Hi, here's the next one for the web shop: a foldable camera quadcopter drone for beginners, flown indoors or in a calm garden, 0 to 35 °C, no rain. They want live video on the phone, with a view that can be set anywhere from straight ahead to straight down. They also want lights that show which way it points, and it should notice a wall on any of its four sides. Plan on 100,000 a year. Aim for 145 g ready to fly with propeller guards on. 250 g is the hard limit, as we're going for class C0. It runs on a single 3.7 V lithium cell, with 12 minutes a charge and about 19 W in hover, and it must still climb when the cell is down to 3.5 V.

Open, with guards, keep it within 370 mm wide and 80 mm high. Folded, with the guards off, the body and arms must fit a parcel tray 105 mm wide; the propellers can lie where they like. Everything goes by parcel post and gets dropped. What comes back in this trade is broken propellers, cracked guards and tired batteries, so customers must be able to change all three at home without opening the body, with a small screwdriver at most. It charges from the USB Micro-B lead we already pack, and flies with our 2.4 GHz handset.

Parts and assembly have to come in under 16 euros, or the shelf price doesn't work. You can use our usual suppliers: sheet metal and wire shops, die casters, board assemblers, turning and cold-heading firms, moulders with their own toolrooms, foam and rubber converters, and printing and milling for prototypes.

The designer's answer:

**What the brief asks of the aircraft**

Three cases set the sizes: hover for 12 minutes on 19 W, a climb at 3.5 V, and arms that fold into 105 mm. I size hover at 41 g a rotor, or 164 g in all. Guards, sensing and walls thick enough to mould are likely to push the mass past 145 g.

**Lift from one cell**

1. *Propellers of 120 mm.* At 0.40 N on a 60 mm radius disc, the ideal power is 0.40^1.5 / √(2 × 1.225 × 0.0113) = 1.5 W, or 6 W for four. Propellers of 60 mm would need twice that, too much of 19 W once motor and blade losses are added. Propellers of 150 mm would move each rotor and each guard 15 mm further out, and 328 mm would become about 385 mm, over the limit.

2. *Geared brushed motors.* Brushless motors with their controllers would last longer, but the cost aim speaks against them. A coreless 8.5 × 20 mm motor needs one transistor. Each propeller takes an estimated 3.3 mN m in hover and 4.9 at full throttle, while the motor gives about 1.56 mN m at its 2.25 A limit. Direct drive therefore fails. A 10-tooth pinion on a 37-tooth gear gives 1.56 × 3.7 × 0.85 = 4.9 mN m.

3. *The motor lies in the arm.* Stood upright, its 20 mm can alone is taller than the 15.4 mm pod. Lying down, it fits an arm 12.7 mm deep, and its pinion drives a crown gear on the rotor shaft. Slots above and below the can let air through.

**Folding into 105 mm**

4. *Arms on two levels.* The rear arms sit 21.4 mm lower than the front ones, so the folded arms lie one above the other. The rear arm's top is at 22.3 mm and the front arm's underside at 31 mm. The folded width is 91 mm over the pods. Arms on one level would lie side by side, and another 11.2 mm arm on each flank would make at least 113 mm.

5. *Two arm hands, used diagonally.* One shell serves front left and rear right, and its mirror image serves the other two. The covers fit either hand. The front ones carry a landing leg, and the rear feet are on the belly.

6. *A plastic detent at each hinge.* A knuckle turns on a moulded post. An acetal leaf, 23 × 6 mm, drops its nose into one of two notches and pushes the arm against a solid stop. There is no metal spring to buy or lose.

**Knocks, parcels and spare parts**

7. *Loose blades.* Each polypropylene blade swings on a post, so it gives way to a knock and spin straightens it. One M1.2 screw from above frees the hub cap and both blades.

8. *Guards that clip on from below.* A cup fits over the pod, with one thumb latch and two small hooks. The loop protects only the outboard side, as a full ring would weigh more. Blade tips clear it by about 5 mm. The slim loop gives an estimated 3 mm per newton at the tip, so 5 / 3 = 1.7 N pushes it into the blades, and nose first the front blades reach a face over 25 mm ahead of it. Before release each guard must become a stiff hoop round the blades' front, outside and rear. Bump tests must set its gap, its stiffness and the arm detents' hold, as about 70 N mm / 69 mm = 1 N on a front hoop's nose side turns the arm out of its notch.

9. *A battery cartridge.* It slides out of the tail on a thumb latch. It carries its own charger and USB Micro-B socket, so a worn battery is replaced as one piece. Ribs in the chassis stop the cartridge in a drop, not its connector.

**Seeing**

10. *The camera tilts by hand.* A servo would add cost and mass. Squeezed O-rings hold the setting, and a lug in an arc slot ends the 90° travel.

11. *Obstacle sensing on the roof.* Four infrared emitters look out at 60 mm height. The front hub caps reach 53.4 mm, so the middle of each beam passes over the propellers. One receiver under a dome serves all four directions, which saves three receivers.

**Each axis, need against supply**

- Rotor: 4.9 mN m at 8,800 rpm. At the gear's 7.65 mm middle radius the tooth force is 4.9 / 7.65 = 0.64 N. Two sintered bushes carry the shaft.
- Arm fold: rotor reaction is at most 4.9 N mm, against about 70 N mm to leave the notch (estimate). Thrust bends the hinge with 0.6 N × 76 mm = 46 N mm, or 6.3 N at each end of the 7.3 mm knuckle.
- Camera tilt: 4 g at no more than 15.5 mm gives 0.6 N mm, against an estimated 10 N mm of friction.
- Blade pivots: free.

**Making it at 100,000 a year**

- ABS, injection moulded: chassis, upper shell, belly, nose, bezels, button, arms and covers, hub caps, cheeks, camera halves, turret halves and battery halves. Walls are mostly 1 to 1.3 mm, with draft. Slides are kept to the chassis, upper shell, cheeks and camera front.
- Polypropylene, moulded: guards and blades, which must bend and recover.
- Acetal, moulded: detent leaves and crown gears. Nylon, moulded: pinions and hub bases, which grip knurls.
- Polycarbonate, moulded: lenses and windows. The turret window and dome are dyed black but pass infrared.
- Rotor shaft: stainless steel, cold headed with its collar, knurled, then drilled and tapped. Turning it from bar would waste metal and time.
- Motor pads, barometer foam and tape: die cut.
- Flight, turret and charge boards: etched and assembled.

**Bought parts**

- Motors in two directions of rotation, bushes, O-rings, switch and LEDs.
- Infrared receiver, camera module, Wi-Fi video module and connectors.
- A 1,500 mAh, 25 C cell with a protection board.
- 34 tapping screws and four hub screws.

**Wiring**

- Motor leads run down the arm, leave through a window in the knuckle, and keep a loop of slack in the body for folding.
- Camera leads pass through a hollow trunnion, so tilting only twists them.
- Motor, lamp, video and turret leads end in plugs on the flight board.

**Order of assembly**

1. Lay gear and motor in each arm, screw on its cover, then fit the hub base, blades and cap.
2. Build the nose, camera, turret, flight board and battery cartridge, and screw the turret to the upper shell.
3. Screw nose and camera to the chassis, then fit the video module and flight board.
4. Fit the rear detents and rear arms from below, and close the belly.
5. Drop the front arms on their posts, fit their detents, plug in the leads and place the button.
6. Close the upper shell with four screws from below.
7. Clip on the guards and slide in the battery.

**Check against the brief**

- 145 g: missed. The estimate is 163 g with guards and turret. With no cheap cure, a question to the buyer before moulds are ordered: may it weigh that, plus the hoops, and hover on over 20 W?
- 250 g limit: met at that estimate, with 87 g left for the hoops. Class C0 also allows no more than 19 m/s and 120 m of height. Neither is shown yet: the controller must limit both, and flight tests must prove it.
- 19 W in hover: missed slightly, at an estimated 5.5 A × 3.7 V = 20.4 W before the hoops add their share. The same question covers it.
- 12 minutes: to be tested. 20.4 W × 0.2 h = 4.1 Wh, and more with the hoops, from a cell of 5.55 Wh.
- Climb at 3.5 V: to be tested. An estimated 50 g a rotor against 41 g leaves 22 % in hand on average. The front pair, nearer the centre of mass, carries 41 × 78 / 72 = 44.4 g and has 13 %, which the hoops' mass will cut.
- Open size: met, 328 mm wide and 69 mm high. The hoops may reach (370 − 328) / 2 = 21 mm further out on each side.
- Folded width: met, 91 mm over body and arms.
- Camera from ahead to down: met, 90°.
- Blades, guards and battery changed at home: met, with one small screw for each propeller and none for the rest.
- USB Micro-B: met. At 0.5 A a charge takes three hours or more.
- Lights that show which way it points: met from ahead and behind, missed from the side. Two white headlights mark the nose, but can't be seen from behind, so a red LED on the flight board's rear edge shines through a window in the shell's tail. The window is 10 mm wide and its face 3.4 mm behind the LED's tip, which shows up to atan(5 / 3.4) = 56° to either side. Side-on no light is seen, as the headlights' lenses lie 0.4 mm below their rims, so the tail light must get a clear lens that stands out of the shell. The window is a notch in the shell's rim, closed by the deck, and needs no slide.
- Propeller guards: missed. The slim loops leave the blades open ahead and behind, and 1.7 N pushes a loop into them. The hoops' shape, gap and stiffness and the arm detents' hold are still to be worked out with bump tests, and the model doesn't have the hoops.
- Live video, handset link, wall sensing, parcel drops and 0 to 35 °C: to be tested.
- 16 euros: not costed. Suppliers must price the parts and the assembly first. Brushed motors, the hand-set camera, the single receiver and shared arm tools serve it.

**Weak spots I accept**

- With hoops, all four guards must come off before folding, and the rear arms fold first.
- The centre of mass lies about 6 mm ahead of the rotors' middle (estimate), and the controller must trim that out.
- Brushed motors wear, and nothing is sealed.

design.py (build123d, millimetres) builds the pieces and their assembly, and ends with product, the parts list, where each made piece names the folder of its shop programs. Its other words: bodies: what moves as one, the first standing still; joins: how the copies of a body hold; joints: a tree, each at 0 in the pose drawn; after: joints that move first; holds_by: the pair that keeps a setting, or hand, or load; stops: copies that meet at the end of a range; couples: gears, screws, belts and cables; cables: drawn only; order: each copy with the way it comes from, and how far; show: about six seconds of the product at work; comes_out: pulls right out; limbs: a latch, tab or flap that bends as part of its piece; yearly: how many are made in a year; spec: the ratings, loads, sizes and flows of such a product; drives: what moves each axis; tools: tool points with their payload; balances: it walks, flies, swims or balances. Part 1 of 3:

FILE: design.py
"""Folding camera quadcopter: geared brushed rotors, tilting nose camera, infrared turret. The nose points to -y."""

import functools
import math

from build123d import *


# ---- Mouldings and screws
WALL, THICK_WALL, FLANK_WALL = 1.0, 1.1, 1.3
RIB = 1.1
DRAFT = 1.0
RIB_DRAFT = 0.6
PLAY = 0.1  # a side, between mouldings
PRESS, LIGHT_PRESS, CRUSH, CRUSH_RELIEF = 0.04, 0.02, 0.09, 0.06  # on the diameter: in saddles, on a knurl, on crush flats and between them
SMALL, SMALL_PILOT, SMALL_HOLE, SMALL_HEAD, SMALL_BOSS = 1.4, 1.1, 1.6, 2.9, 2.9  # 1.4 mm tapping screw
BIG, BIG_PILOT, BIG_HOLE, BIG_HEAD, BIG_BOSS = 1.7, 1.35, 1.9, 3.5, 3.6  # 1.7 mm tapping screw
SHORT_L, SMALL_L, BIG_L, LONG_L = 4, 5, 6, 10
TIP_ROOM = 0.7  # under a screw's tip
BIG_DEEP = BIG_L - WALL + TIP_ROOM

# ---- Axes
HINGE_X, FRONT_HINGE_Y, REAR_HINGE_Y = 24, -40.3, 28.3
FRONT_Z, REAR_Z = 31, 9.6  # underside of the arms
FRONT_SWEEP, REAR_SWEEP = -19.6, 29.7
FRONT_FOLD, REAR_FOLD, GUARDED_FOLD = 107, 116, 58  # the last with all guards on
PROP_TURNS = (-15.5, -10, -1, 2)
STOWED, BLADE_SWING = (90, 62), [-120, 97]  # a front and a rear propeller for folding; a blade, until it meets its hub
TILT_Y, TILT_Z, TILT = -69.5, 21.7, 90

# ---- Arm: origin under the rotor, x outward
KNUCKLE = (-76, 7)
KINK_X = -65.2
ARM_W, ARM_SPLIT, ARM_TOP, ROOT_TOP, ARM_EDGE, ROOT_EDGE = 11.2, 3.8, 12.7, 11.1, 1.9, 0.6
FLARE = ((-12.5, 20), (-4, 8.2))  # corner x and radius; end inside the pod
STEP_AT, STEP_SKEW, STEP_RUN = -56.5, 46, 4.5  # the slanted step down to the root
KEEL_X, KEEL_END, TAIL_END = -43, -50.3, -62
POD_R, POD_TOP, POD_EDGE = 9.6, 15.4, 3.4
SKIRT_X, SKIRT_R, SKIRT_TOP = 3.1, 8.9, 7.6
POD_RIB, POD_RIB_D, POD_RIB_TOP = (8.1, 4.9), 3, 11.6
WELL_D, WELL_Z = 6.8, 14.3
ARM_VENTS, ARM_VENT_Y, ARM_VENT_W = ((-14.9, -11.4), (-20.4, -16.2), (-26.3, -21.9)), 2.1, 1.5
ARM_SCREWS = ((-10.6, 6.5), (-10.6, -6.5), (-40, 0))
LUG_AT, LUG_H = 95, 1.6  # on the cover
ARM_BOSS_TOP, COVER_BOSS_D, COVER_WALL = 11, 4.9, 1.1  # a full wall round the screw's head
POST_D, SLEEVE_D, FRONT_POST_H = 4.4, 6.9, 5  # hinge post and the knuckle's sleeve; the front post's height on the chassis
ROOT_WALL, ROOT_END, ROOT_RIBS, ROOT_RIB_Z, LEAD_WAY = 1.7, -47, (-62.6, -55), 5, (1.8, 7.2)  # the root's stiffening
STOP_AT, STOP_RIB = 8.3, 2  # from the knuckle to where the folded arm meets its stop
NOTCH_RIM, NOTCH_FLOOR, NOTCH_FLANK, NOTCH_W, NOTCH_Z = 5.5, 4.85, 45, 1.3, 7.6  # detent notches in the knuckle: radii, flank angle, floor's width, foot
LEAD_WINDOW_W, LEAD_WINDOW_TOP, LEAD_Z = 6, 6.9, 5.85
LEG = ((0, 5, 8.4, 11.6), (-FRONT_Z, 3.9, 4.2, 7))  # z, middle x, length, width

# ---- Rotor drive
MOTOR_D, MOTOR_L, MOTOR_SHAFT_D, MOTOR_SHAFT_L, MOTOR_NOSE_D = 8.5, 20, 1, 5, 3  # coreless motor 8520
MOTOR_X, MOTOR_Z = -10.3, 6.2
SADDLES, MOTOR_PAD = (-15.55, -28), (11, 3, 1)
MODULE, PINION_TEETH, GEAR_TEETH, SHIFT, BACKLASH, PRESSURE = 0.4, 10, 37, 0.2, 0.12, 20
TIP_CLEAR, TIP_LAND = 0.16, 0.16
RATIO = GEAR_TEETH / PINION_TEETH
PINION_X, PINION_L, KNURL_D, KNURL_RIDGES = -9.2, 3.2, 1.06, 8
GEAR_RADII, GEAR_WEB, GEAR_HUB_D = (7.2, 7.65, 8.1), 1.1, 4.2
GEAR_HOLE_D, GEAR_HOLE_R = 2.4, 4.5
SHAFT_D, SHAFT_Z, SHAFT_TOP, SHAFT_POINT = 2, 1.4, 20, 0.3
SHAFT_END_D, SHAFT_COLLAR_D, SHAFT_COLLAR = 1.9, 3.2, 0.7  # the end is slim, so that its knurl passes the bush
BUSH_D, BUSH_L, BUSH_FLANGE_D, BUSH_FLANGE, BUSH_SEAT_D = 4, 3, 5, 0.5, 6  # flanged sintered bush 2 x 4 x 3
LOWER_BUSH_Z, UPPER_BUSH_Z, END_FLOAT = 4.2, 11.1, 0.2  # the flanges' faces; the rotor stands as in flight, with its collar on the upper bush, and sinks so far at rest

# ---- Propeller
HUB_L, HUB_W, HUB_BOSS_D, HUB_NECK_D, HUB_EYE_D = 20, 7, 4.2, 3.9, 1.4
HUB_NECK_Z, HUB_Z, HUB_FLOOR, HUB_ROOF, HUB_TOP = 14.7, 17, 18.3, 20.9, 22.4
HUB_POCKET, HUB_RIM = 0.4, 0.7
HUB_SCREW, HUB_SCREW_PITCH, HUB_SCREW_L, HUB_SCREW_HEAD, HUB_TAPPED = 1.2, 0.25, 4, (2.4, 0.5), (2.6, 3.4)  # M1.2; depth of thread and hole in the shaft
HUB_PEG_D, HUB_PEG_L, PIVOT_BORE = 1.1, 1.2, 1.2  # the cap's pegs enter the hollow pivots
PIVOT_R, PIVOT_D, EYE_D, TONGUE_END = 6.3, 3, 6.4, 15.3
BLADE_R, BLADE_LAND, BLADE_NOSE, BLADE_CAMBER, BLADE_TIP_R = 60, 0.6, 0.15, 0.045, 2.8
# radius, leading x, trailing x, leading z, trailing z, thickness
BLADE = ((10.4, 3.6, -4.5, 20, 18.2, 1.4), (13, 4.8, -6.1, 20.2, 17.3, 1.4), (16.5, 5.8, -7.5, 20.3, 16.7, 1.35), (19.3, 5.8, -8.2, 20.2, 16.5, 1.3),
         (31, 5.1, -6.8, 19.6, 16.5, 1.2), (41, 4.6, -5.7, 19.1, 16.6, 1.05), (BLADE_R, 3.6, -3.1, 18.1, 16.8, 0.85))

# ---- Guard
RAIL_START, RAIL_KNEE, RAIL_RISE, RAIL_BEND, RAIL_Z, RAIL_H = -1.2, 58.4, 57.5, 22, -0.8, 3.3
RAIL_Y, RAIL_W = (11.8, 10.5), (2.7, 2.4)  # outside and width, at the pod and at the tip
GUARD_TOP, GUARD_SHOULDER, GUARD_BAR_Y, GUARD_BAR_H = 21.7, 17, 6.9, 2.6
RING_WALL, RING_END, RING_Z, RING_LOW, RING_HIGH, RING_STEP_X, RING_LEDGE = 1.25, -7, -1.4, 4.3, 6.3, 6.5, 1.8
RING_FLOOR = (-1.25, 0.7, 9.45)  # the floor's start and its opening: it ties the cup behind and before the leg, and leaves the inboard ends free to spring
LATCH_W, LATCH_SLIT, LATCH_ROOT, LATCH_TOP = 5.6, 1, 0.9, 9.2  # slits free the latch
BARB, BARB_W, BARB_Z = 0.9, 4, SKIRT_TOP + PLAY
HOOK_AT, HOOK, HOOK_W, HOOK_Z, HOOK_RETURN, HOOK_LIFT = 122, 0.5, 2, 2, 30, 7.5  # two hooks in the cup's inboard ends: angle, reach into the cover, width, height, slope of the holding face, swing
TAB_END, TAB_Z, TAB_LIP, LATCH_LIFT, GUARD_OFF = 18.6, 5.3, 7.7, 10, 45

# ---- Body
SEAM_Z, WAIST_Z, BELLY_SPLIT, BELLY_Z = 29.3, 42.6, 13.2, 8.6
TAIL_Y, CHEST_Y, SHELL_STEP_Y = 44.2, -52, -26.5
# y, half width at the rim, foot of the chamfer z, half width of the roof, its edge z
ROOF = ((-64, 23.6, 41, 17.9, 45.5), (-42, 24, 42, 17.8, 47), (SHELL_STEP_Y, 24.1, 42.7, 17.5, 48.3), (-19, 22.9, 43, 17.1, 48.9), (-8, 22.3, 43.3, 16.6, 49.4),
        (5, 22, 43.3, 16, 49.6), (20, 21.5, 43, 15.2, 49.1), (32, 20, 42.2, 14.5, 48), (40, 17.5, 41.2, 13.6, 46.9), (46, 14.2, 40.4, 11.4, 45.8))
CROWN, CROWN_R, ROOF_EDGE, CHAMFER_EDGE, TAIL_R, SHELL_DRAFT = 1.2, 110, 1.5, 4, 7, 1.5
# Front shoulder: y, outer x, then x and height from the waist of its crease and of its ridge, and the height of its buried edge
SHOULDER_TOP = ((-56.5, 32.2, 31.2, 2.8, 22.5, 7, 3), (-47, 31.6, 30.9, 1.9, 21.5, 6, 3.3), (-40, 30.2, 29.7, 1.5, 20.5, 5.5, 3.8), (-33, 27.7, 27.3, 1.2, 19.5, 5, 4.2),
                (SHELL_STEP_Y, 23.4, 23.1, 1.1, 18.3, 4.4, 4.2), (-23, 20.6, 20.3, 1.1, 17.5, 3.2, 3.4))
SHOULDER_UNDER = ((-56, 32.2, 30.9, 7.4, 22, 9.6, 6), (CHEST_Y + 0.5, 32, 30.9, 7.6, 22, 10, 6.4))
SHOULDER_IN = 14.9
OVAL_AT, OVAL, OVAL_TURN, OVAL_DEEP = (25.7, -57.9), (8.6, 6.4), -32, 0.35  # the recess behind each headlight
LAMP_X, LAMP_Y = 23.4, -76.6
TUBE = ((-61, 8.9), (-67, 8.6), (LAMP_Y, 7.8))  # y, radius
NOSE_SEAM = ((15, -61.5), (34, -67))
CHIN_Z = 37.6
BROW = ((-64.6, CHIN_Z + 0.2, 1), (-68, 42.8, 2), (-66.4, 45.6, 3))
GRILLE_SLOTS, GRILLE_PITCH, GRILLE_W, GRILLE_Z = 7, 2.9, 1.6, (39, 42)
NOSE_SCREW, NOSE_SEAT_Y = (12.4, 41.7), -58.5
BEZEL_D, BEZEL_H, BEZEL_SEAT_D, BEZEL_SPIGOT, BEZEL_BEADS = 15.3, 1.4, 8, 1.8, 12
LENS_D, LENS_OUT, LENS_BACK = 5.3, 1, -4.8
LED_D, LED_FLANGE_D, LED_L, LED_LEADS, LED_PITCH = 3, 3.8, 5.2, 4, 2.54  # T-1 lamp
LOUVRE, LOUVRE_Z = ((15.4, 35.6), (16.6, 14), (25, 19), (25, 35)), 43.4
LOUVRE_FINS, LOUVRE_SKEW = (21.5, 27.7, 33), 28  # the fins are a rib thick, so that they fill
SIDE_VENTS, SIDE_VENT_AT, SIDE_VENT_STEP, SIDE_VENT = 6, (2.3, 31.3), (-5.25, 0.2), (1.6, 2.2)
BUTTON_Y, BUTTON_D, BUTTON_TOP, BUTTON_STOP_Z, BUTTON_PLAY = -8.5, 8.5, 50.3, 46.8, 0.3
SYMBOL_D, SYMBOL_W, SYMBOL_DEEP = 5.4, 0.8, 0.2  # the open ring and bar on the button
TAIL_DIMPLE, TAIL_DIMPLE_D = (6.5, 43.2), 0.8
FLANK_SEAM_Y, FLANK_SEAM = 8.6, (0.6, 0.2)  # a groove down each flank, ahead of the rear shoulder: width and depth
FLANKS = ((22.6, CHEST_Y, 1), (22.4, -48.3), (20, -46), (22.1, -3.4), (21.9, 10.7), (19.6, 32), (15.6, TAIL_Y))  # the lower body in plan
HIP = ((21.6, 10.3), (30.2, 19.6, 2), (30.5, 26.5, 20), (29.7, 33, 2), (15.8, 42.9))  # rear shoulder in plan
HIP_TOP, HIP_Z = ((21.3, 11), (21.5, 20, 2), (21, 26.5, 20), (20, 33, 2), (15.7, 42.6)), 27.4
JAW = ((31.2, CHEST_Y), (31.2, -47), (30, -40), (27.5, -33), (24, SHELL_STEP_Y))  # under the front arms
JAW_FOOT = ((23, CHEST_Y), (23, -47), (22.6, -40), (22.6, -33), (22.6, SHELL_STEP_Y))
KEEL = ((15.6, CHEST_Y + 2, 1), (15.4, -47.6), (14.6, -45.5), (17, -3.4), (17.4, 10.7), (16.6, 32), (15.3, TAIL_Y - 0.2))  # the belly's flat
BELLY_BEVEL_Z, HIP_FOOT_Z = 11.8, 10.3
REAR_FOOT, REAR_FOOT_D = (10.5, 27), (6.4, 4.4)
BELLY_VENTS, BELLY_VENT_Y, BELLY_VENT_PITCH = 7, (-41, -25), 3.2
SHELL_SCREW, BELLY_SCREW, SHELL_SEAT_Z = (10.5, 38.6), (7, -47.6), 32
PAD_D, SPIGOT = 7.4, 0.6  # under a knuckle
LEAF_L, LEAF_SPAN, LEAF_T, LEAF_H, LEAF_NECK = 23, 21, 1.4, 6, 0.5  # detent leaf
LEAF_WAIST, LEAF_WAIST_Y, LEAF_END_Y = 0.8, (8, 9.5), 10.3  # it tapers from its nose to this thickness, and is full again for its slots
LEAF_POST_TAIL = 1.5  # a rear leaf's hind post runs on into the corner of its shoulder
NOSE_R, NOSE_OUT, NOSE_IN, LEAF_PRELOAD = 0.7, 1, 0.5, 0.4  # its nose: radius, height on the leaf, depth in a notch; how far it is bent there
LEAD_HOLE, CAMERA_LEAD_HOLE = (18.15, 6), (13, -44)  # in the deck
DRIVER_D = 3.8  # through the belly, for the shell's rear screws

# ---- Camera
CHEEK_X, CHEEK_FRONT, CHEEK_Z, CHEEK_FRONT_Z, CHEEK_EDGE = (13, 23.4), -79.3, (10.2, 31.3), (12.3, 30.7), 5
CHEEK_SCREW, CHEEK_PEG, CHEEK_PEG_D, CHEEK_LEAD, CHEEK_LEAD_D = (19.9, 26.2), (19.6, 16.2), 2.2, (16.3, 21), 3.6  # peg and lead hole
CHEEK_VENT, CHEEK_VENT_D = (15.3, -55.7), 1.8  # in its top
CAMERA_FACE_Y, CAMERA_BACK_Y, CAMERA_FACE_T = -85, -60.5, 2.2
CAMERA_FACE = ((9.2, 11.9, 1.8), (9.5, 21, 6), (11.3, 29.3, 1.4), (8.7, 32.4, 1.4))
CAMERA_WAIST = ((10.4, 11.3, 2), (11.7, 17, 6), (11.7, 31.4, 1.4), (8.9, 35.2, 1.4))
CAMERA_BACK = ((9, 14, 2), (10.6, 18, 6), (10.6, 28.5, 1.4), (8.2, 31.2, 1.4))
WINDOW, WINDOW_T = ((8.2, 12.8, 1.3), (8.4, 19.9, 1.3), (0, 23.4, 2)), 1
WINDOW_GATE, GATE_ROOM = (6.8, 14.2), (1.6, 0.6)  # on the window's back, and the width and depth of the room for a gate's vestige
MASK, MASK_DEEP, DUMMY_EYE, DUMMY_EYE_D = ((0.4, 24.2), (8.5, 21), (10.2, 29.1), (8.1, 31.4), (0.4, 31.4)), 0.7, (5.6, 27.6), 6
GROOVES, GROOVE_PITCH, GROOVE_W, GROOVE_Y, GROOVE_DEEP = 8, 1.75, 0.9, (-80.5, TILT_Y), 0.35
COLLAR_D, COLLAR_X, TRUNNION_D, TRUNNION_X, TRUNNION_BORE = 16, 12.2, 6, 15, 3.6
LUG_R, LUG_W, O_RING = 5.9, 2.2, 1  # tilt stop; O-ring 6 x 1
SENSOR_Z, SENSOR_W, SENSOR_L, SENSOR_LENS_D = 17.6, 8, 4, 5  # camera module

# ---- Turret
TURRET_Z, TURRET_Y, TURRET_FLAT = 60, -31.5, 7.6
TURRET = ((-54, 13.3, 6, 0.05), (TURRET_Y, 14.2, 6.7, 0.75), (-17, 11.9, 5, 0.05))  # y, half width, half height, facet
TURRET_WINDOW, EYE_RING_D, EYE_OUT, DOME_D, DOME_H = (24.4, 9.8), 5.2, 1.4, 5.2, 2.3
DOME_SUNK, LIGHT_TUBE_D, BULKHEAD_Y, RECEIVER_PITCH, RECEIVER_HOLE = 1.5, 4.1, -48.3, 1.27, 0.7  # what keeps the emitters' light from the receiver
FOOT_W, FOOT_L, FOOT_Z, FOOT_SCREW_X, FOOT_SLOT = 16, 8.6, 47.8, 5.7, (7.2, 3.8)
DOME_LEDGE = 0.25  # under the dome's foot
TURRET_SCREWS, TURRET_RESTS = ((6.3, -43), (-6.3, -24.8)), ((-6.3, -43), (6.3, -24.8))
TURRET_BOARD, TURRET_BOARD_T = (9.6, -47, -21.6), 0.8  # half width, front, back
TURRET_LEAD_Y, TURRET_LEAD_PITCH = -27.3, 1.5

# ---- Boards and battery
BOARD, BOARD_Z, BOARD_T, BOARD_R, BOARD_HOLE_D = (16.5, -21, 34), 32, 0.8, 1, 1.7  # half width, front, back
BOARD_SCREWS = ((13.7, -18.2), (-13.7, -18.2), (13.7, 31.2), (-13.7, 31.2))
MOTOR_SOCKETS = ((13.1, -10.2), (-13.1, -10.2), (13.1, 22.5), (-13.1, 22.5))
SIGNAL_SOCKETS = {"lamps": (-7, -17.6), "video": (7, -17.6), "turret": (0, 29)}
TAIL_LED_GAP, TAIL_WINDOW = 1.5, (5, 36)  # from the board's edge to the tail light's flange; its window's half width and top
AERIAL_PAD, BAROMETER = (-13.5, 11.5), (11.5, 10.5)
MOTOR_PLUG, SIGNAL_PLUG = (7.5, 3.8, 6, 2, 2.5), (6.8, 3.2, 4.2, 4, 1.25)  # JST EH and 1.25 mm: length, width, height, poles, pitch
MOTOR_PIN_ROW, SOCKET_TURN = 0.3, 90  # from the socket's middle toward its key; the keys face the board's middle, and pin 1 is plus
SWITCH_W, SWITCH_BODY_H, SWITCH_H, SWITCH_KNOB_D, SWITCH_TRAVEL = 6, 3.5, 15, 3.5, 0.25
FOAM_W, FOAM_H, FOAM_R, TAPE_T, TAPE_WINDOW = 9.6, 3, 0.5, 1.5, 3.6
VIDEO, VIDEO_Z, VIDEO_T, VIDEO_SCREWS, VIDEO_RESTS = (10.5, -47, -29), 31.3, 1, ((8.3, -31.2), (-8.3, -44.8)), ((-8.3, -31.2), (8.3, -44.8))
PACK_X, PACK_FRONT, PACK_Z, PACK_SPLIT, TUNNEL_X = 14.1, -16, (9.8, 28.1), 19, 14.45
CELL_W, CELL_L, CELL_T = 25, 51.5, 13
CATCH_W, CATCH_ROOT, CATCH_Y, CATCH_H, CATCH_LIFT, CATCH_T = 8, 28.5, (34.4, 37), 1.1, 8, 1.6
THUMB_Y, THUMB_Z, THUMB_RIDGES, THUMB_RIDGE = 40, 4.6, 3, 0.35  # the pad that frees the pack and draws it out
CATCH_PLAY, CATCH_RIB_Y, CATCH_RIB_Z, PACK_STOP_X = 0.3, 14, 12.9, 11.4
JACK_W, JACK_H, JACK_L, JACK_PITCH, JACK_WALL_Y = 8, 4.6, 5.3, 4, -17.3
JACK_BLADE_T, JACK_BLADE_L, JACK_BLADES = 0.6, 4.8, (3.2, 2.2)  # of two widths, so that an upturned cartridge makes no contact
JACK_GAP, JACK_GROOVE, JACK_LEG_W, JACK_TAIL_W, JACK_HOLE = 0.2, 0.25, 2.2, 1, 1.3  # the header stands on two legs under the flight board
CHARGER, CHARGER_T, CHARGER_PADS, CHARGE_LAMP, LAMP_HOLE = (12.7, -14.8, -6), 0.8, ((-10.1, -13.4), (-8.3, -13.4), (-6.5, -13.4)), (-9.2, -10.6), 1.6
USB_W, USB_L, USB_H, USB_OUT = 7.5, 5, 2.5, 0.7  # USB Micro-B receptacle, and how far it overhangs its board


# ---- Features that recur
def tan(degrees):
    return math.tan(math.radians(degrees))


def polar(r, degrees, about=(0, 0)):
    return about[0] + r * math.cos(math.radians(degrees)), about[1] + r * math.sin(math.radians(degrees))


def both(*points):
    """Each (x, ...) and its twin across the middle."""
    return [(s * p[0], *p[1:]) for p in points for s in (1, -1)]


def twin(points):
    """A half outline that runs up the +x side, closed down the -x side."""
    return [*points, *((-p[0], *p[1:]) for p in reversed(points) if p[0])]


def bow(a, middle, b):
    """A parabola through three points: lofts through these stay light."""
    return Edge.make_bezier(a, 2 * middle - (a + b) / 2, b)


def outline(points, soft=False):
    """A face through corners (x, y) or (x, y, radius); soft corners are blends for lofting."""
    runs = []
    for k, p in enumerate(points):
        here, back, on = (Vector(*points[i % len(points)][:2]) for i in (k, k - 1, k + 1))
        if len(p) < 3 or not p[2]:
            runs.append([here])
            continue
        a, b = (back - here).normalized(), (on - here).normalized()
        half = math.acos(a.dot(b)) / 2
        reach = p[2] / math.tan(half)
        runs.append([here + a * reach, here + (a + b).normalized() * (p[2] / math.sin(half) - p[2]), here + b * reach])
    edges = []
    for p, run, following in zip(points, runs, runs[1:] + runs[:1]):
        if len(run) == 3:
            edges.append(Edge.make_bezier(run[0], Vector(*p[:2]), run[2]) if soft else Edge.make_three_point_arc(*run))
        if (run[-1] - following[0]).length > 1e-6:
            edges.append(Edge.make_line(run[-1], following[0]))
    return Face(Wire(edges))


def inset(points, by):
    """The same corners, with each side moved inward."""
    turn = math.copysign(1, sum(p[0] * q[1] - q[0] * p[1] for p, q in zip(points, [*points[1:], points[0]])))
    moved = []
    for k, p in enumerate(points):
        here, back, on = (Vector(*points[i % len(points)][:2]) for i in (k, k - 1, k + 1))
        a, b = (Vector(-v.Y, v.X).normalized() * turn for v in (here - back, on - here))
        to = here + (a + b) * (by / (1 + a.dot(b)))
        convex = math.copysign(1, a.cross(b).Z * turn)
        moved.append((to.X, to.Y, max(p[2] - by * convex, 0.3) if len(p) > 2 and p[2] else 0))
    return moved


def oblong(x0, x1, y0, y1, r=0):
    return outline([(x0, y0, r), (x1, y0, r), (x1, y1, r), (x0, y1, r)])


def disc(x, y, d):
    return Face(Wire.make_circle(d / 2, Plane((x, y, 0))))


def prism(face, z0, z1, draft=DRAFT, on=Plane.XY):
    """The face at z0, extruded to z1 and narrowing on its way."""
    way = Vector(0, 0, z1 - z0)
    solid = Solid.extrude(Pos(0, 0, z0) * face, way)
    if draft:
        sides = [f for f in solid.faces() if abs(f.normal_at().Z) < 0.5]
        solid = solid.draft(sides, Plane((0, 0, z0), z_dir=way), draft)
    return on * solid


def cone(x, y, z0, z1, d0, d1, on=Plane.XY):
    at = Plane((x, y, z0), z_dir=(0, 0, z1 - z0))
    return on * (Solid.make_cylinder(d0 / 2, abs(z1 - z0), at) if d0 == d1 else Solid.make_cone(d0 / 2, d1 / 2, abs(z1 - z0), at))


def pin(x, y, z0, z1, d, on=Plane.XY):
    return cone(x, y, z0, z1, d, d, on)


def boss(x, y, root, tip, d, on=Plane.XY):
    """A drafted post or core pin, d across at its tip."""
    return cone(x, y, root, tip, d + 2 * abs(tip - root) * tan(RIB_DRAFT), d, on)


def rib(x0, x1, y0, y1, root, tip, on=Plane.XY):
    """A drafted rib, of that size at its tip."""
    return prism(oblong(x0, x1, y0, y1), tip, root, -RIB_DRAFT, on)


def slab(x0, x1, y0, y1, z0, z1):
    return Solid.make_box(abs(x1 - x0), abs(y1 - y0), abs(z1 - z0), Plane((min(x0, x1), min(y0, y1), min(z0, z1))))


def pilot(x, y, mouth, floor, d, on=Plane.XY):
    """A hole for a screw, shaft or bush, with its lead-in."""
    lead = math.copysign(0.3, floor - mouth)
    return cone(x, y, mouth, mouth + lead, d + 0.4, d, on).fuse(pin(x, y, mouth + lead, floor, d, on))


def crush_seat(mouth, floor, d, flats=6):
    """A press seat on the z axis: only its flats grip, and they crush into the relief between them instead of stretching the hub."""
    lead = math.copysign(0.3, floor - mouth)
    polygon = outline([polar((d - CRUSH) / 2 / math.cos(math.pi / flats), 360 * (k + 0.5) / flats) for k in range(flats)])
    return cone(0, 0, mouth, mouth + lead, d + 0.4, d - CRUSH - 0.02).fuse(prism(polygon & disc(0, 0, d + CRUSH_RELIEF), mouth, floor, 0))


def screw_seat(x, y, mouth, face, hole=BIG_HOLE, head=BIG_HEAD):
    """Counterbore and clearance hole for a screw that comes from below and bears one wall under that face."""
    return boss(x, y, mouth, face - WALL, head).fuse(pin(x, y, face - WALL, face + 0.5, hole))


def pair(*solids):
    """Each solid and its mirror image across the middle."""
    return [s for solid in solids for s in (solid, solid.mirror(Plane.YZ))]


def cut(*solids):
    add(list(solids), mode=Mode.SUBTRACT)


def eased(solid, radius, end=-1, axis=Axis.Z):
    """The solid with the edges of one end rounded."""
    return solid.fillet(radius, solid.faces().sort_by(axis)[end].edges())


def even(rows, count):
    """Rows at even steps, on curves that pass through the given ones without overshoot."""
    steps = [b[0] - a[0] for a, b in zip(rows, rows[1:])]
    rates = [[(v - u) / h for u, v in zip(a, b)] for a, b, h in zip(rows, rows[1:], steps)]
    slopes = [rates[0], *([2 * p * q / (p + q) if p * q > 0 else 0 for p, q in zip(a, b)] for a, b in zip(rates, rates[1:])), rates[-1]]
    out = []
    for i in range(count):
        s, k = i * sum(steps) / (count - 1), 0
        while k < len(steps) - 1 and s / steps[k] > 1:
            s, k = s - steps[k], k + 1
        t, h = s / steps[k], steps[k]
        out.append([(1 + 2 * t) * (1 - t) ** 2 * a + t * (1 - t) ** 2 * h * p + t * t * (3 - 2 * t) * b + t * t * (t - 1) * h * q
                    for a, b, p, q in zip(rows[k], rows[k + 1], slopes[k], slopes[k + 1])])
    return out


def skin(faces, ruled=False):
    return Solid.make_loft([f.outer_wire() for f in faces], ruled)


FRONT = Plane.XZ  # sketches in x and z; its own z is -y
SIDE = Plane.YZ  # sketches in y and z; its own z is x


def across(y, points):
    return FRONT.offset(-y) * outline(points, soft=True)


# ---- Arms
KINK = math.degrees(math.atan2(KNUCKLE[1], KINK_X - KNUCKLE[0]))
KNUCKLE_END = 180 - KINK
MOTOR_BACK = MOTOR_X - MOTOR_L
NOSE_SEAT = NOTCH_RIM - NOSE_IN + NOSE_R  # from the hinge to the middle of a seated nose


def arm_plan(wall=0):
    half = ARM_W / 2 - wall
    mitre = half * tan(KINK / 2)
    (flare_x, flare_r), (end_x, end_y) = FLARE
    tip = [(*polar(half * math.sqrt(2), KNUCKLE_END + turn, KNUCKLE), half) for turn in (45, -45)]
    return outline([(end_x, wall - end_y), (flare_x, -half, flare_r), (KINK_X - mitre, -half, 14 - wall), *tip,
                    (KINK_X + mitre, half, 2 + wall), (flare_x, half, flare_r), (end_x, end_y - wall)])


def root_step(wall=0):
    """What lies over the arm's root, inboard of its slanted step."""
    low, high = ROOT_TOP - wall, ARM_TOP - wall
    wedge = outline([(-40, low), (0, low), (2 * STEP_RUN, 2 * high - low), (-40, 2 * high - low)])
    return Pos(STEP_AT, 0) * Rot(0, 0, -STEP_SKEW) * prism(wedge, -30, 30, 0, FRONT)


def root_edge():
    """The bevel along the root's upper edge, as far as the step."""
    bevelled = prism(arm_plan(), ARM_SPLIT, ROOT_TOP)
    bevelled = bevelled.chamfer(ROOT_EDGE, None, bevelled.faces().sort_by(Axis.Z)[-1].edges())
    inboard = Pos(STEP_AT, 0) * Rot(0, 0, -STEP_SKEW) * slab(-40, 0, -30, 30, ROOT_TOP - ROOT_EDGE, ARM_TOP)
    return inboard.cut(bevelled)


def detent_notch():
    """One of the knuckle's two notches, on the x axis. The seated nose bears on its near flank, and so turns the arm against its stop."""
    x, y = polar(NOSE_R, 180 + NOTCH_FLANK, (NOSE_SEAT, 0))
    near = [(r, y - (r - x) / tan(NOTCH_FLANK)) for r in (NOTCH_FLOOR, ARM_W / 2 + 0.5)]
    far = [(NOTCH_FLOOR - 0.1, near[0][1] + NOTCH_W), (ARM_W / 2 + 0.5, near[0][1] + NOTCH_W + 1.8)]
    return prism(outline([*near, *far[::-1]]), NOTCH_Z, ROOT_TOP + 1, -RIB_DRAFT)


def motor_bed():
    return pin(0, MOTOR_Z, MOTOR_BACK - 0.1, MOTOR_X + 0.1, MOTOR_D - PRESS, SIDE)


def pod_dome(wall=0):
    return eased(boss(0, 0, ARM_SPLIT, POD_TOP - wall, 2 * (POD_R - wall - (POD_TOP - ARM_SPLIT - wall) * tan(RIB_DRAFT))), POD_EDGE - wall)


def root_zone(wall):
    """The room in the arm's root, inside that wall."""
    return prism(arm_plan(wall), ARM_SPLIT, ARM_TOP) & slab(KNUCKLE[0] - ARM_W, ROOT_END, -20, 20, 0, 20)


def root_ribs():
    """Thick flanks from the knuckle to the cover, and cross ribs with a notch for the leads."""
    knuckle, way = Pos(*KNUCKLE) * Rot(0, 0, KNUCKLE_END), LEAD_WAY[0]
    flanks = slab(KNUCKLE[0] - ARM_W, ROOT_END, -20, 20, 0, 20).cut(root_zone(ROOT_WALL), knuckle * slab(-4, ARM_W, -ARM_W, ARM_W, 0, 20))
    tie = lambda x, t: rib(x - t / 2, x + t / 2, -ARM_W, ARM_W, ARM_TOP, ROOT_RIB_Z).cut(rib(x - t, x + t, -ARM_W - 1, -way, 0, LEAD_WAY[1]))
    spine = knuckle * rib(-STOP_AT, -POST_D / 2 - 0.3, -STOP_RIB / 2, STOP_RIB / 2, ARM_TOP, ROOT_RIB_Z)
    return [flanks, spine, knuckle * Rot(0, 0, 180) * tie(STOP_AT, STOP_RIB), *(tie(x, RIB) for x in ROOT_RIBS)]


def lead_window():
    window = prism(oblong(2.8, ARM_W, -LEAD_WINDOW_W / 2, LEAD_WINDOW_W / 2), ARM_SPLIT, LEAD_WINDOW_TOP, 3).cut(pin(0, 0, 0, ROOT_TOP, SLEEVE_D + 0.6))
    return Pos(*KNUCKLE) * Rot(0, 0, KNUCKLE_END) * window


@functools.cache
def make_arm_a():
    """Upper shell of the front left and rear right arm, with gear cap and hinge knuckle."""
    roof, inside = ARM_TOP - WALL, ARM_W / 2 - WALL / 2
    with BuildPart() as arm:
        add(eased(prism(arm_plan(), ARM_SPLIT, ARM_TOP), ARM_EDGE).cut(root_step()).cut(root_edge()))
        add([pod_dome(), prism(disc(SKIRT_X, 0, 2 * SKIRT_R), ARM_SPLIT, SKIRT_TOP)])  # the skirt's edge is sharp, for the guard's barb
        add([eased(boss(POD_RIB[0], s * POD_RIB[1], SKIRT_TOP - 0.5, POD_RIB_TOP, POD_RIB_D), 0.6) for s in (1, -1)])
        saddles = [rib(x - RIB / 2, x + RIB / 2, -ARM_W, ARM_W, ARM_TOP, MOTOR_Z) for x in SADDLES]  # for the motor
        cut(eased(prism(arm_plan(WALL), ARM_SPLIT, roof), ARM_EDGE - WALL).cut(root_step(WALL), *saddles, *root_ribs()))
        cut(pod_dome(WALL), prism(disc(SKIRT_X, 0, 2 * (SKIRT_R - WALL)), ARM_SPLIT, SKIRT_TOP - WALL))
        # Well for the hub's neck, and the seat of the upper bush
        seat = UPPER_BUSH_Z + BUSH_FLANGE
        add([boss(0, 0, POD_TOP - 0.5, WELL_Z - WALL, WELL_D + 2 * RIB), boss(0, 0, WELL_Z, seat, BUSH_SEAT_D)])
        cut(boss(0, 0, POD_TOP + 1, WELL_Z, WELL_D), crush_seat(seat, WELL_Z + 0.5, BUSH_D))
        # The motor's end stops
        add([rib(x, x + RIB, -3, 3, roof + 0.3, MOTOR_Z + 2.7) for x in (MOTOR_X + PLAY, MOTOR_BACK - PLAY - RIB)])
        cut(motor_bed())
        add([eased(boss(x, y, ARM_SPLIT, ARM_BOSS_TOP, SMALL_BOSS), 1.3) if y else boss(x, y, roof + 0.3, ARM_SPLIT, SMALL_BOSS) for x, y in ARM_SCREWS])
        cut(*[pilot(x, y, ARM_SPLIT, ARM_SPLIT - WALL + SMALL_L + TIP_ROOM, SMALL_PILOT) for x, y in ARM_SCREWS])
        cut(*[prism(oblong(x0, x1, s * ARM_VENT_Y - ARM_VENT_W / 2, s * ARM_VENT_Y + ARM_VENT_W / 2, 0.5), roof - 0.2, ARM_TOP + 1, -3)
              for x0, x1 in ARM_VENTS for s in (1, -1)])
        # Knuckle: sleeve, detent notches with ribs behind them, window for the leads
        knuckle = Pos(*KNUCKLE) * Rot(0, 0, KNUCKLE_END)
        add(boss(*KNUCKLE, ROOT_TOP - 0.5, ARM_SPLIT, SLEEVE_D))
        backing = rib(POST_D / 2 + 0.3, inside - 0.5, -1.4, 1.9, ROOT_TOP - 0.7, LEAD_WINDOW_TOP - 0.1)
        for shape, mode in ((backing, Mode.ADD), (detent_notch(), Mode.SUBTRACT)):
            shape = Rot(0, 0, FRONT_FOLD / 2) * shape
            add([knuckle * shape, knuckle * shape.mirror(Plane.XZ)], mode=mode)
        bore = POST_D + 2 * PLAY
        cut(lead_window(), boss(*KNUCKLE, ROOT_TOP, ARM_SPLIT, bore), *[cone(*KNUCKLE, z, z + lead, bore + 0.6, bore - 0.1) for z, lead in ((ROOT_TOP, -0.4), (ARM_SPLIT, 0.4))])
    return arm.part


def make_arm_b():
    with BuildPart() as arm:
        add(make_arm_a().mirror(Plane.XZ))
    return arm.part


def keel_ramp(wall=0):
    """What lies under the cover's ramp and inboard of it."""
    return prism(outline([(KEEL_X + 1, wall - ARM_SPLIT / (KEEL_X - KEEL_END)), (KEEL_END, ARM_SPLIT + wall), (-90, ARM_SPLIT + wall), (-90, -2), (KEEL_X + 1, -2)]), -20, 20, 0, FRONT)


def leg_body(wall=0):
    sections = []
    for z, x, length, width in LEG:
        x0, x1, half = x - length / 2 + wall, x + length / 2 - wall, width / 2 - wall
        x0 = BUSH_SEAT_D / 2 + 0.1 - z * tan(RIB_DRAFT) if wall else x0
        sections.append(Pos(0, 0, z + (1.2 * wall if wall else 0.5 * (z == 0))) * oblong(x0, x1, -half, half, 0.42 * (x1 - x0)))
    return skin(sections, True)


def at_hooks(solid):
    """A solid on the x axis, turned to each of the guard's two hooks."""
    return [Rot(0, 0, turn) * solid for turn in (HOOK_AT, -HOOK_AT)]


def hook_face(r):
    """The height at that radius of the sloping face on which a hook holds."""
    return HOOK_Z + (POD_R - r) * tan(HOOK_RETURN)


def hook_notch():
    side = [(r, hook_face(r)) for r in (POD_R - 1.6, POD_R + 0.5)] + [(POD_R + 0.5, ARM_SPLIT + 1), (POD_R - 1.6, ARM_SPLIT + 1)]
    return prism(outline(side), -HOOK_W / 2 - 2 * PLAY, HOOK_W / 2 + 2 * PLAY, 0, FRONT)


def arm_cover(leg):
    seat, inside = LOWER_BUSH_Z - BUSH_FLANGE, ARM_W / 2 - WALL - 0.07
    with BuildPart() as cover:
        add(eased(prism(arm_plan(), ARM_SPLIT, 0), 0.8, 0).cut(keel_ramp()))
        add([eased(prism(disc(x, 0, 2 * r), ARM_SPLIT, 0), 0.6, 0) for x, r in ((0, POD_R), (SKIRT_X, SKIRT_R))])
        if leg:
            add(eased(leg_body(), 0.8, 0))
        cut(prism(arm_plan(COVER_WALL), ARM_SPLIT, COVER_WALL).cut(keel_ramp(1.1 * COVER_WALL)))
        cut(*[prism(disc(x, 0, 2 * (r - COVER_WALL)), ARM_SPLIT, COVER_WALL) for x, r in ((0, POD_R), (SKIRT_X, SKIRT_R))])
        if leg:
            cut(leg_body(COVER_WALL))
        cut(*at_hooks(hook_notch()))
        # The tail closes the root's channel, and three lugs press into the pod, so that both bushes line up
        land = KEEL_END + RIB * (KEEL_X - KEEL_END) / ARM_SPLIT
        cut(slab(KEEL_END - 1, land, -ARM_W, ARM_W, 0, ARM_TOP))
        tail = [(TAIL_END, 0), (land, 0), (land + 0.1, -0.5), (land + 3, -1.6), (land + 0.6, COVER_WALL), (TAIL_END, COVER_WALL)]
        add(Pos(0, 0, ARM_SPLIT) * prism(outline(tail), PLAY + ROOT_WALL - ARM_W / 2, ARM_W / 2 - ROOT_WALL - PLAY, 0, FRONT))
        grip, top = POD_R - WALL + LIGHT_PRESS / 2, ARM_SPLIT + LUG_H
        lug = [(POD_R - 2.3, WALL / 2), (POD_R - 0.7, WALL / 2), (POD_R - 0.7, ARM_SPLIT), (grip, ARM_SPLIT), (grip, top - 0.4), (grip - 0.3, top), (POD_R - 2.2, top)]
        lug = prism(outline(lug), -RIB / 2, RIB / 2, 0, FRONT)
        add([Pos(SKIRT_X + SKIRT_R - POD_R, 0) * lug, *(Rot(0, 0, turn) * lug for turn in (LUG_AT, -LUG_AT))])
        add(boss(0, 0, WALL / 2, seat, BUSH_SEAT_D))
        cut(crush_seat(seat, COVER_WALL, BUSH_D))
        add([rib(x - RIB / 2, x + RIB / 2, -inside - WALL / 2, inside + WALL / 2, WALL / 2, ARM_SPLIT - 0.4) for x in SADDLES])
        add([prism(disc(x, y, COVER_BOSS_D), ARM_SPLIT, 0, RIB_DRAFT) if y else boss(x, y, WALL / 2, ARM_SPLIT, COVER_BOSS_D) for x, y in ARM_SCREWS])
        cut(motor_bed(), *[screw_seat(x, y, -1, ARM_SPLIT, SMALL_HOLE, SMALL_HEAD) for x, y in ARM_SCREWS])
        cut(*[prism(oblong(x0, x1, s * ARM_VENT_Y - ARM_VENT_W / 2, s * ARM_VENT_Y + ARM_VENT_W / 2, 0.5), COVER_WALL + 0.2, -1, -3)
              for x0, x1 in ARM_VENTS[1:] for s in (1, -1)])
    return cover.part


def make_front_cover():
    return arm_cover(leg=True)


def make_rear_cover():
    return arm_cover(leg=False)


def rail_curve(lift):
    """The guard's rail from the side, lift above its underside."""
    knee = RAIL_KNEE - lift * tan(RAIL_RISE / 2)
    top = GUARD_TOP + 3
    return [(RAIL_START, RAIL_Z + lift), (knee, RAIL_Z + lift, RAIL_BEND - lift), (knee + (top - RAIL_Z - lift) / tan(RAIL_RISE), top)]


def ring_plan(gap):
    """The pod's outline, so much larger."""
    lean = math.degrees(math.acos((POD_R - SKIRT_R) / SKIRT_X))
    a, b = ([polar(r + gap, t, (x, 0)) for t in turns] for x, r, turns in ((0, POD_R, (lean, 180, -lean)), (SKIRT_X, SKIRT_R, (-lean, 0, lean))))
    return Face(Wire([Edge.make_three_point_arc(*a), Edge.make_line(a[2], b[0]), Edge.make_three_point_arc(*b), Edge.make_line(b[2], a[0])]))


POD_END = SKIRT_X + SKIRT_R
RING_WAIST = RAIL_Z + RAIL_H


def latch_slits():
    half = LATCH_W / 2 + LATCH_SLIT
    return rib(SKIRT_X, POD_END + RING_WALL + 1, -half, half, RING_HIGH + 2, LATCH_ROOT)


def barb_window(top):
    """The way of the core that forms the barb."""
    return slab(POD_END - BARB - 0.3, POD_END + PLAY, -BARB_W / 2, BARB_W / 2, RING_Z - 1, top)


def open_end(top):
    """The way of the core that forms the hooks."""
    return prism(disc(0, 0, 2 * (POD_R + PLAY)) & oblong(RING_END - 1, RING_FLOOR[0], -2 * POD_R, 2 * POD_R), RING_Z - 1, top, 0)


def make_guard():
    """A loop on a cup that slides up over the pod. Its latch hooks over the skirt, and two hooks in the cover keep it from tipping toward the blades."""
    lean, low = (GUARD_SHOULDER + 2) * tan(RIB_DRAFT), -2
    loops = [[], []]
    for x, y, w in zip((RAIL_START - 1, RAIL_KNEE + 18), RAIL_Y, RAIL_W):
        loops[0].append(SIDE.offset(x) * outline(twin([(y - lean, low), (y, GUARD_SHOULDER), (GUARD_BAR_Y, GUARD_TOP)])))
        loops[1].append(SIDE.offset(x) * outline(twin([(y - w + lean, low - 1), (y - w, GUARD_SHOULDER - 0.6), (GUARD_BAR_Y - 1.1, GUARD_TOP - GUARD_BAR_H)])))
    band = prism(outline(rail_curve(0) + rail_curve(RAIL_H)[::-1]), -15, 15, 0, FRONT)
    inner, outer = POD_END + PLAY, POD_END + PLAY + RING_WALL
    rim = outline([(RING_END, -3), (30, -3), (30, RING_HIGH), (RING_STEP_X + 2, RING_HIGH, 1), (RING_STEP_X, RING_LOW, 1), (RING_END + 0.3, RING_LOW, 2.5)])
    with BuildPart() as guard:
        add([prism(ring_plan(PLAY + RING_WALL), RING_WAIST, RING_HIGH + 1), eased(prism(ring_plan(PLAY + RING_WALL), RING_WAIST, RING_Z), 0.6, 0)])
        add(prism(rim, -15, 15, 0, FRONT), mode=Mode.INTERSECT)
        add((band & skin(loops[0], True)).cut(skin(loops[1], True)))
        cut(prism(ring_plan(PLAY), -PLAY, RING_HIGH + 2, -RIB_DRAFT), prism(ring_plan(-RING_LEDGE) & oblong(*RING_FLOOR[1:], -POD_R, POD_R), 0, RING_Z - 1, 0))
        cut(prism(arm_plan(-1.5 * PLAY), -PLAY, RING_HIGH, 0))
        cut(latch_slits(), barb_window(LATCH_ROOT), open_end(0))
        tip, wall = POD_R - HOOK, POD_R + 4 * PLAY
        hook = [(wall, hook_face(wall) + 0.02), (tip, hook_face(tip) + 0.02), (tip, hook_face(tip) + 0.25), (wall, ARM_SPLIT + 0.3)]
        add(at_hooks(prism(outline(hook), -HOOK_W / 2, HOOK_W / 2, 0, FRONT)))
        latch = [(inner, RING_Z + 0.6), (outer - 0.1, RING_Z + 0.6), (outer, TAB_Z), (TAB_END, TAB_Z, 0.5), (TAB_END, TAB_LIP, 0.4), (TAB_END - WALL, TAB_LIP, 0.4),
                 (TAB_END - WALL - 0.3, TAB_Z + RING_WALL), (outer, TAB_Z + RING_WALL), (outer - 0.1, LATCH_TOP), (inner + 0.08, LATCH_TOP)]
        barb = [(inner + 0.3, LATCH_TOP), (POD_END - BARB, BARB_Z + 0.35), (POD_END - BARB, BARB_Z), (inner - 0.08, BARB_Z), *latch[:2]]
        add([prism(outline(side), -w / 2, w / 2, 0, FRONT) for side, w in ((latch, LATCH_W), (barb, BARB_W))])
    return guard.part


# ---- Rotor drive
PINION_R = MODULE * PINION_TEETH / 2
PINION_BASE = PINION_R * math.cos(math.radians(PRESSURE))
PINION_TIP, PINION_ROOT = PINION_R + MODULE * (1 + SHIFT), PINION_R - MODULE * (1 - SHIFT) - TIP_CLEAR
MESH_Z = MOTOR_Z + END_FLOAT / 2  # the crown's teeth are laid out for the middle of its float
GEAR_TIP_Z, GEAR_ROOT_Z = MESH_Z + PINION_ROOT + TIP_CLEAR, MESH_Z + PINION_TIP + TIP_CLEAR
GEAR_HUB_Z = (LOWER_BUSH_Z + END_FLOAT, UPPER_BUSH_Z - SHAFT_COLLAR)

def tooth_half(r):
    """Half the angle of a pinion tooth at that radius, in radians."""
    involute = lambda a: math.tan(a) - a
    at_pitch = (math.pi / 2 + 2 * SHIFT * tan(PRESSURE)) / PINION_TEETH
    return at_pitch + involute(math.radians(PRESSURE)) - involute(math.acos(min(PINION_BASE / r, 1)))


def make_pinion():
    with BuildPart() as pinion:
        with BuildSketch():
            with BuildLine():
                pitch = 360 / PINION_TEETH
                for k in (n + 0.5 for n in range(PINION_TEETH)):
                    radii = (PINION_ROOT, PINION_BASE, (PINION_BASE + PINION_TIP) / 2, PINION_TIP)
                    up, down = ([polar(r, k * pitch + s * math.degrees(tooth_half(r))) for r in radii] for s in (-1, 1))
                    for flank in (up, down):
                        Line(*flank[:2])
                        ThreePointArc(*flank[1:])
                    Line(up[3], down[3])
                    Line(down[0], polar(PINION_ROOT, (k + 1) * pitch - math.degrees(tooth_half(PINION_ROOT))))
            make_face()
        extrude(amount=PINION_L)
        cut(pilot(0, 0, 0, PINION_L, MOTOR_SHAFT_D - LIGHT_PRESS))
    return pinion.part


def crown_tooth():
    """A face gear's tooth: at each radius, the rack that the pinion rolls on there. Its outer end is lower, so that it keeps a land."""
    sections = []
    for r in GEAR_RADII:
        rolling = r / RATIO
        slope = math.tan(math.acos(PINION_BASE / rolling))
        half = math.pi * r / GEAR_TEETH - rolling * tooth_half(rolling) - BACKLASH / 2
        tip = max(GEAR_TIP_Z, MESH_Z + rolling - (half - TIP_LAND / 2) / slope)
        sections.append(SIDE.offset(r) * outline(twin([(half + (z - MESH_Z - rolling) * slope, z) for z in (tip, GEAR_ROOT_Z)])))
    return skin(sections, True)


def make_crown_gear():
    low, high = GEAR_HUB_Z
    with BuildPart() as gear:
        add(pin(0, 0, GEAR_ROOT_Z, GEAR_ROOT_Z + GEAR_WEB, 2 * GEAR_RADII[-1] + 0.2))
        add([boss(0, 0, GEAR_ROOT_Z, end, GEAR_HUB_D) for end in GEAR_HUB_Z])
        with PolarLocations(0, GEAR_TEETH, 180):
            add(crown_tooth())
        cut(*[pin(*polar(GEAR_HOLE_R, 72 * k), low, high, GEAR_HOLE_D) for k in range(5)])
        cut(pilot(0, 0, high, low, SHAFT_D - LIGHT_PRESS))
    return gear.part


SHAFT_L = SHAFT_TOP - SHAFT_Z


def shaft_section():
    """Radius and height, from the foot over the thrust collar to the slim end."""
    r, end, collar, under, step = SHAFT_D / 2, SHAFT_END_D / 2, SHAFT_COLLAR_D / 2, GEAR_HUB_Z[1] - SHAFT_Z, HUB_NECK_Z - SHAFT_Z
    return [(0, 0), (r - SHAFT_POINT, 0), (r, SHAFT_POINT), (r, under), (collar, under), (collar, under + SHAFT_COLLAR), (r, under + SHAFT_COLLAR),
            (r, step - SHAFT_POINT), (end, step), (end, SHAFT_L - SHAFT_POINT), (end - SHAFT_POINT / 3, SHAFT_L), (0, SHAFT_L)]


def make_rotor_shaft():
    """The gear stops on its collar, which carries the thrust to the upper bush; gear and hub sit on knurls, and the end is tapped for the hub's screw."""
    thread, hole = HUB_TAPPED
    with BuildPart() as shaft:
        revolve(FRONT * outline(shaft_section()), Axis.Z)
        cut(pin(0, 0, SHAFT_L, SHAFT_L - thread, HUB_SCREW), pin(0, 0, SHAFT_L, SHAFT_L - hole, HUB_SCREW - HUB_SCREW_PITCH))
    return shaft.part


def make_bush():
    with BuildPart() as bush:
        add([pin(0, 0, 0, BUSH_FLANGE, BUSH_FLANGE_D), pin(0, 0, 0, BUSH_L, BUSH_D)])
        chamfer(bush.faces().sort_by(Axis.Z)[-1].edges(), 0.3)
        cut(pin(0, 0, 0, BUSH_L, SHAFT_D + 0.04))
    return bush.part


def make_motor_can():
    with BuildPart() as can:
        add([eased(pin(0, 0, -MOTOR_L, 0, MOTOR_D), 0.4), pin(0, 0, 0, 0.5, MOTOR_NOSE_D)])
        cut(pin(0, 0, -MOTOR_L, 0.4 - MOTOR_L, MOTOR_D - 1), pin(0, 0, 2 - MOTOR_L, 1, MOTOR_SHAFT_D + 0.06))
    return can.part


def make_motor_pad():
    """Squeezed by 15 %, it holds the motor up in its saddles and against turning."""
    length, width, thick = MOTOR_PAD
    with BuildPart() as pad:
        extrude(oblong(-length / 2, length / 2, -width / 2, width / 2, FOAM_R), thick, dir=(0, 0, 1))
    return pad.part


def make_motor_shaft():
    """Its straight knurl cuts into the pinion's bore."""
    start, r = PINION_X - MOTOR_X + 0.4, MOTOR_SHAFT_D / 2 - 0.03
    ridge = prism(outline([(r, -0.06), (KNURL_D / 2, 0), (r, 0.06)]), start, start + PINION_L - 0.8, 0)
    with BuildPart() as shaft:
        add(pin(0, 0, 3 - MOTOR_L, MOTOR_SHAFT_L, MOTOR_SHAFT_D))
        chamfer(shaft.edges().group_by(Axis.Z)[-1], 0.1)
        with PolarLocations(0, KNURL_RIDGES):
            add(ridge)
    return shaft.part


# ---- Propellers
def hub_plan(less=0):
    return oblong(less - HUB_W / 2, HUB_W / 2 - less, less - HUB_L / 2, HUB_L / 2 - less, HUB_W / 2 - less)


def make_hub_base():
    """It stays on its shaft: the knurl drives it, and the cap's screw draws it on the shaft's end."""
    with BuildPart() as hub:
        add(eased(prism(hub_plan(), HUB_FLOOR, HUB_Z), 0.4, 0))
        add([boss(0, 0, HUB_FLOOR, HUB_ROOF, HUB_BOSS_D), boss(0, 0, HUB_Z, HUB_NECK_Z, HUB_NECK_D)])
        cut(pilot(0, 0, HUB_NECK_Z, SHAFT_TOP, SHAFT_END_D - LIGHT_PRESS), pin(0, 0, SHAFT_TOP, HUB_ROOF, HUB_EYE_D))
        for y in (PIVOT_R, -PIVOT_R):
            add([pin(0, y, HUB_FLOOR, HUB_ROOF - 0.3, PIVOT_D), cone(0, y, HUB_ROOF - 0.3, HUB_ROOF, PIVOT_D, PIVOT_D - 0.3)])
            cut(pin(0, y, HUB_Z, HUB_ROOF, PIVOT_BORE))
    return hub.part


HUB_SEAT_Z = HUB_TOP - HUB_SCREW_HEAD[1]


def make_hub_cap():
    """One screw from above frees it, and both blades lift off their pivots."""
    floor = HUB_TOP - HUB_POCKET
    with BuildPart() as hub:
        add(eased(prism(hub_plan(), HUB_ROOF, HUB_TOP), 0.25))
        with BuildSketch(Plane.XY.offset(floor)):
            add(hub_plan(HUB_RIM))
            Rectangle(HUB_RIM, HUB_L, mode=Mode.SUBTRACT)
            with GridLocations(0, PIVOT_R, 1, 3):
                Rectangle(HUB_W, HUB_RIM, mode=Mode.SUBTRACT)
            Circle(HUB_BOSS_D / 2, mode=Mode.SUBTRACT)
            Circle(HUB_BOSS_D / 2 - HUB_RIM)
        extrude(amount=HUB_POCKET, mode=Mode.SUBTRACT)
        cut(pin(0, 0, HUB_ROOF, HUB_TOP, HUB_EYE_D), pin(0, 0, HUB_SEAT_Z, HUB_TOP, HUB_BOSS_D - 2 * HUB_RIM))
        for y in (PIVOT_R, -PIVOT_R):
            end = HUB_ROOF - HUB_PEG_L
            add([pin(0, y, HUB_ROOF, end + 0.3, HUB_PEG_D), cone(0, y, end + 0.3, end, HUB_PEG_D, HUB_PEG_D - 0.3)])
    return hub.part


def blade_line(row, lift=0, belly=0):
    """Leading edge, middle and trailing edge of a section, lifted; the blade's origin is on its pivot."""
    r, lead_x, trail_x, lead_z, trail_z, _ = row
    camber = BLADE_CAMBER * (lead_x - trail_x)
    y = r - PIVOT_R
    return [Vector(lead_x, y, lead_z + lift), Vector((lead_x + trail_x) / 2, y, (lead_z + trail_z) / 2 + camber + belly), Vector(trail_x, y, trail_z + lift)]


BLADE_ROWS = even(BLADE, 18)


@functools.cache
def make_blade_a():
    """For clockwise rotors; both edges are rounded."""
    sections, nose = [], Vector(BLADE_NOSE, 0, 0)
    for row in BLADE_ROWS:
        top, under = (blade_line(row, s * BLADE_LAND / 2, s * row[-1] / 2) for s in (1, -1))
        lead, _, trail = blade_line(row)
        top, under = ([a - nose, middle, b + nose] for a, middle, b in (top, under))
        sections.append(Wire([bow(*top), bow(top[2], trail, under[2]), bow(*under[::-1]), bow(under[0], lead, top[0])]))
    tip, (_, lead, trail, *_), eye, root = BLADE_R - PIVOT_R, BLADE[-1], EYE_D / 2, BLADE[0][0] - PIVOT_R
    low, high = HUB_FLOOR + PLAY, HUB_ROOF - PLAY
    with BuildPart() as blade:
        add(Solid.make_loft(sections))
        trim = [(lead + 6, 0), (lead + 3, tip - 12), (lead - 0.2, tip - 0.1, BLADE_TIP_R), (trail + 0.1, tip - 0.1, BLADE_TIP_R), (trail - 3.5, tip - 12), (trail - 9, 0)]
        add(prism(outline(trim), HUB_NECK_Z, HUB_TOP, 0), mode=Mode.INTERSECT)
        add(prism(outline(twin([(eye, -eye, eye), (eye, root + 0.5)])), low, high, 0))
        add(eased(prism(outline(twin([(eye - 0.1, root - 1), (eye - 0.4, root + 2.2, 6), (0, TONGUE_END - PIVOT_R + 1.2, 1.4)])), low + 0.75, high, 0), 0.5))
        cut(pilot(0, 0, high, low, PIVOT_D + 2 * PLAY))
    return blade.part


def make_blade_b():
    with BuildPart() as blade:
        add(make_blade_a().mirror(Plane.YZ))
    return blade.part


# ---- Where the arms stand
def arm_place(side, rear, fold=0):
    """An arm's origin and direction, on the +x (1) or -x (-1) side."""
    angle = REAR_SWEEP - fold if rear else FRONT_SWEEP + fold
    hinge = Location((side * HINGE_X, REAR_HINGE_Y if rear else FRONT_HINGE_Y, REAR_Z if rear else FRONT_Z), (0, 0, angle if side > 0 else 180 - angle))
    return hinge * Pos(-KNUCKLE[0], -hand(side, rear) * KNUCKLE[1])


def hand(side, rear):
    """1 for arm A and its clockwise rotor, -1 for arm B."""
    return -side if rear else side


def on_arm(side, rear, x, y, z=0, fold=0):
    return tuple((arm_place(side, rear, fold) * Pos(x, hand(side, rear) * y, z)).position)


def nose_ends(rear):
    """Where the middle of a seated nose stands on the +x side, for the open and for the folded arm's notch."""
    return [on_arm(1, rear, *polar(NOSE_SEAT, KNUCKLE_END + turn, KNUCKLE), NOTCH_Z + PLAY, fold) for turn, fold in ((FRONT_FOLD / 2, 0), (-FRONT_FOLD / 2, REAR_FOLD if rear else FRONT_FOLD))]


def leaf_place(side, rear):
    """A detent, straight as it is moulded: its nose stands in the notch's flank by the preload."""
    x, y, z = (sum(pair) / 2 for pair in zip(*nose_ends(rear)))
    return Location((side * (x + LEAF_PRELOAD), y, z), (0, 0, 0 if side > 0 else 180))


LEAF_BACK = NOSE_R - NOSE_OUT - LEAF_T


def detent_leaf(rear):
    """A tapered leaf that rocks in two slots. It presses with 3.5 N in a notch and 10 N between them, and about 70 N mm turn the arm out of a notch."""
    opened, folded = nose_ends(rear)
    half = NOSE_R + abs(opened[1] - folded[1]) / 2
    nose = prism(outline([(LEAF_BACK, -half), (NOSE_R, -half, NOSE_R), (NOSE_R, half, NOSE_R), (LEAF_BACK, half)]), 0, LEAF_H, 0)
    lead_in = outline([(LEAF_BACK, 0), (0, 0), (NOSE_R + 0.1, 0.7), (NOSE_R + 0.1, LEAF_H - 0.7), (0, LEAF_H), (LEAF_BACK, LEAF_H)])
    full = LEAF_BACK + LEAF_T
    side = [(full, half), *((LEAF_BACK + LEAF_WAIST, y) for y in LEAF_WAIST_Y), (full, LEAF_END_Y), (full, LEAF_L / 2), (LEAF_BACK, LEAF_L / 2)]
    with BuildPart() as leaf:
        extrude(outline([*side, *((x, -y) for x, y in reversed(side))]), LEAF_H, dir=(0, 0, 1))
        add(nose & prism(lead_in, -LEAF_H, LEAF_H, 0, FRONT))
    return leaf.part


def make_detent():
    return detent_leaf(rear=False)


def make_rear_detent():
    """Its nose is wider by what the rear arm folds further, so that it seats in the same two notches."""
    return detent_leaf(rear=True)
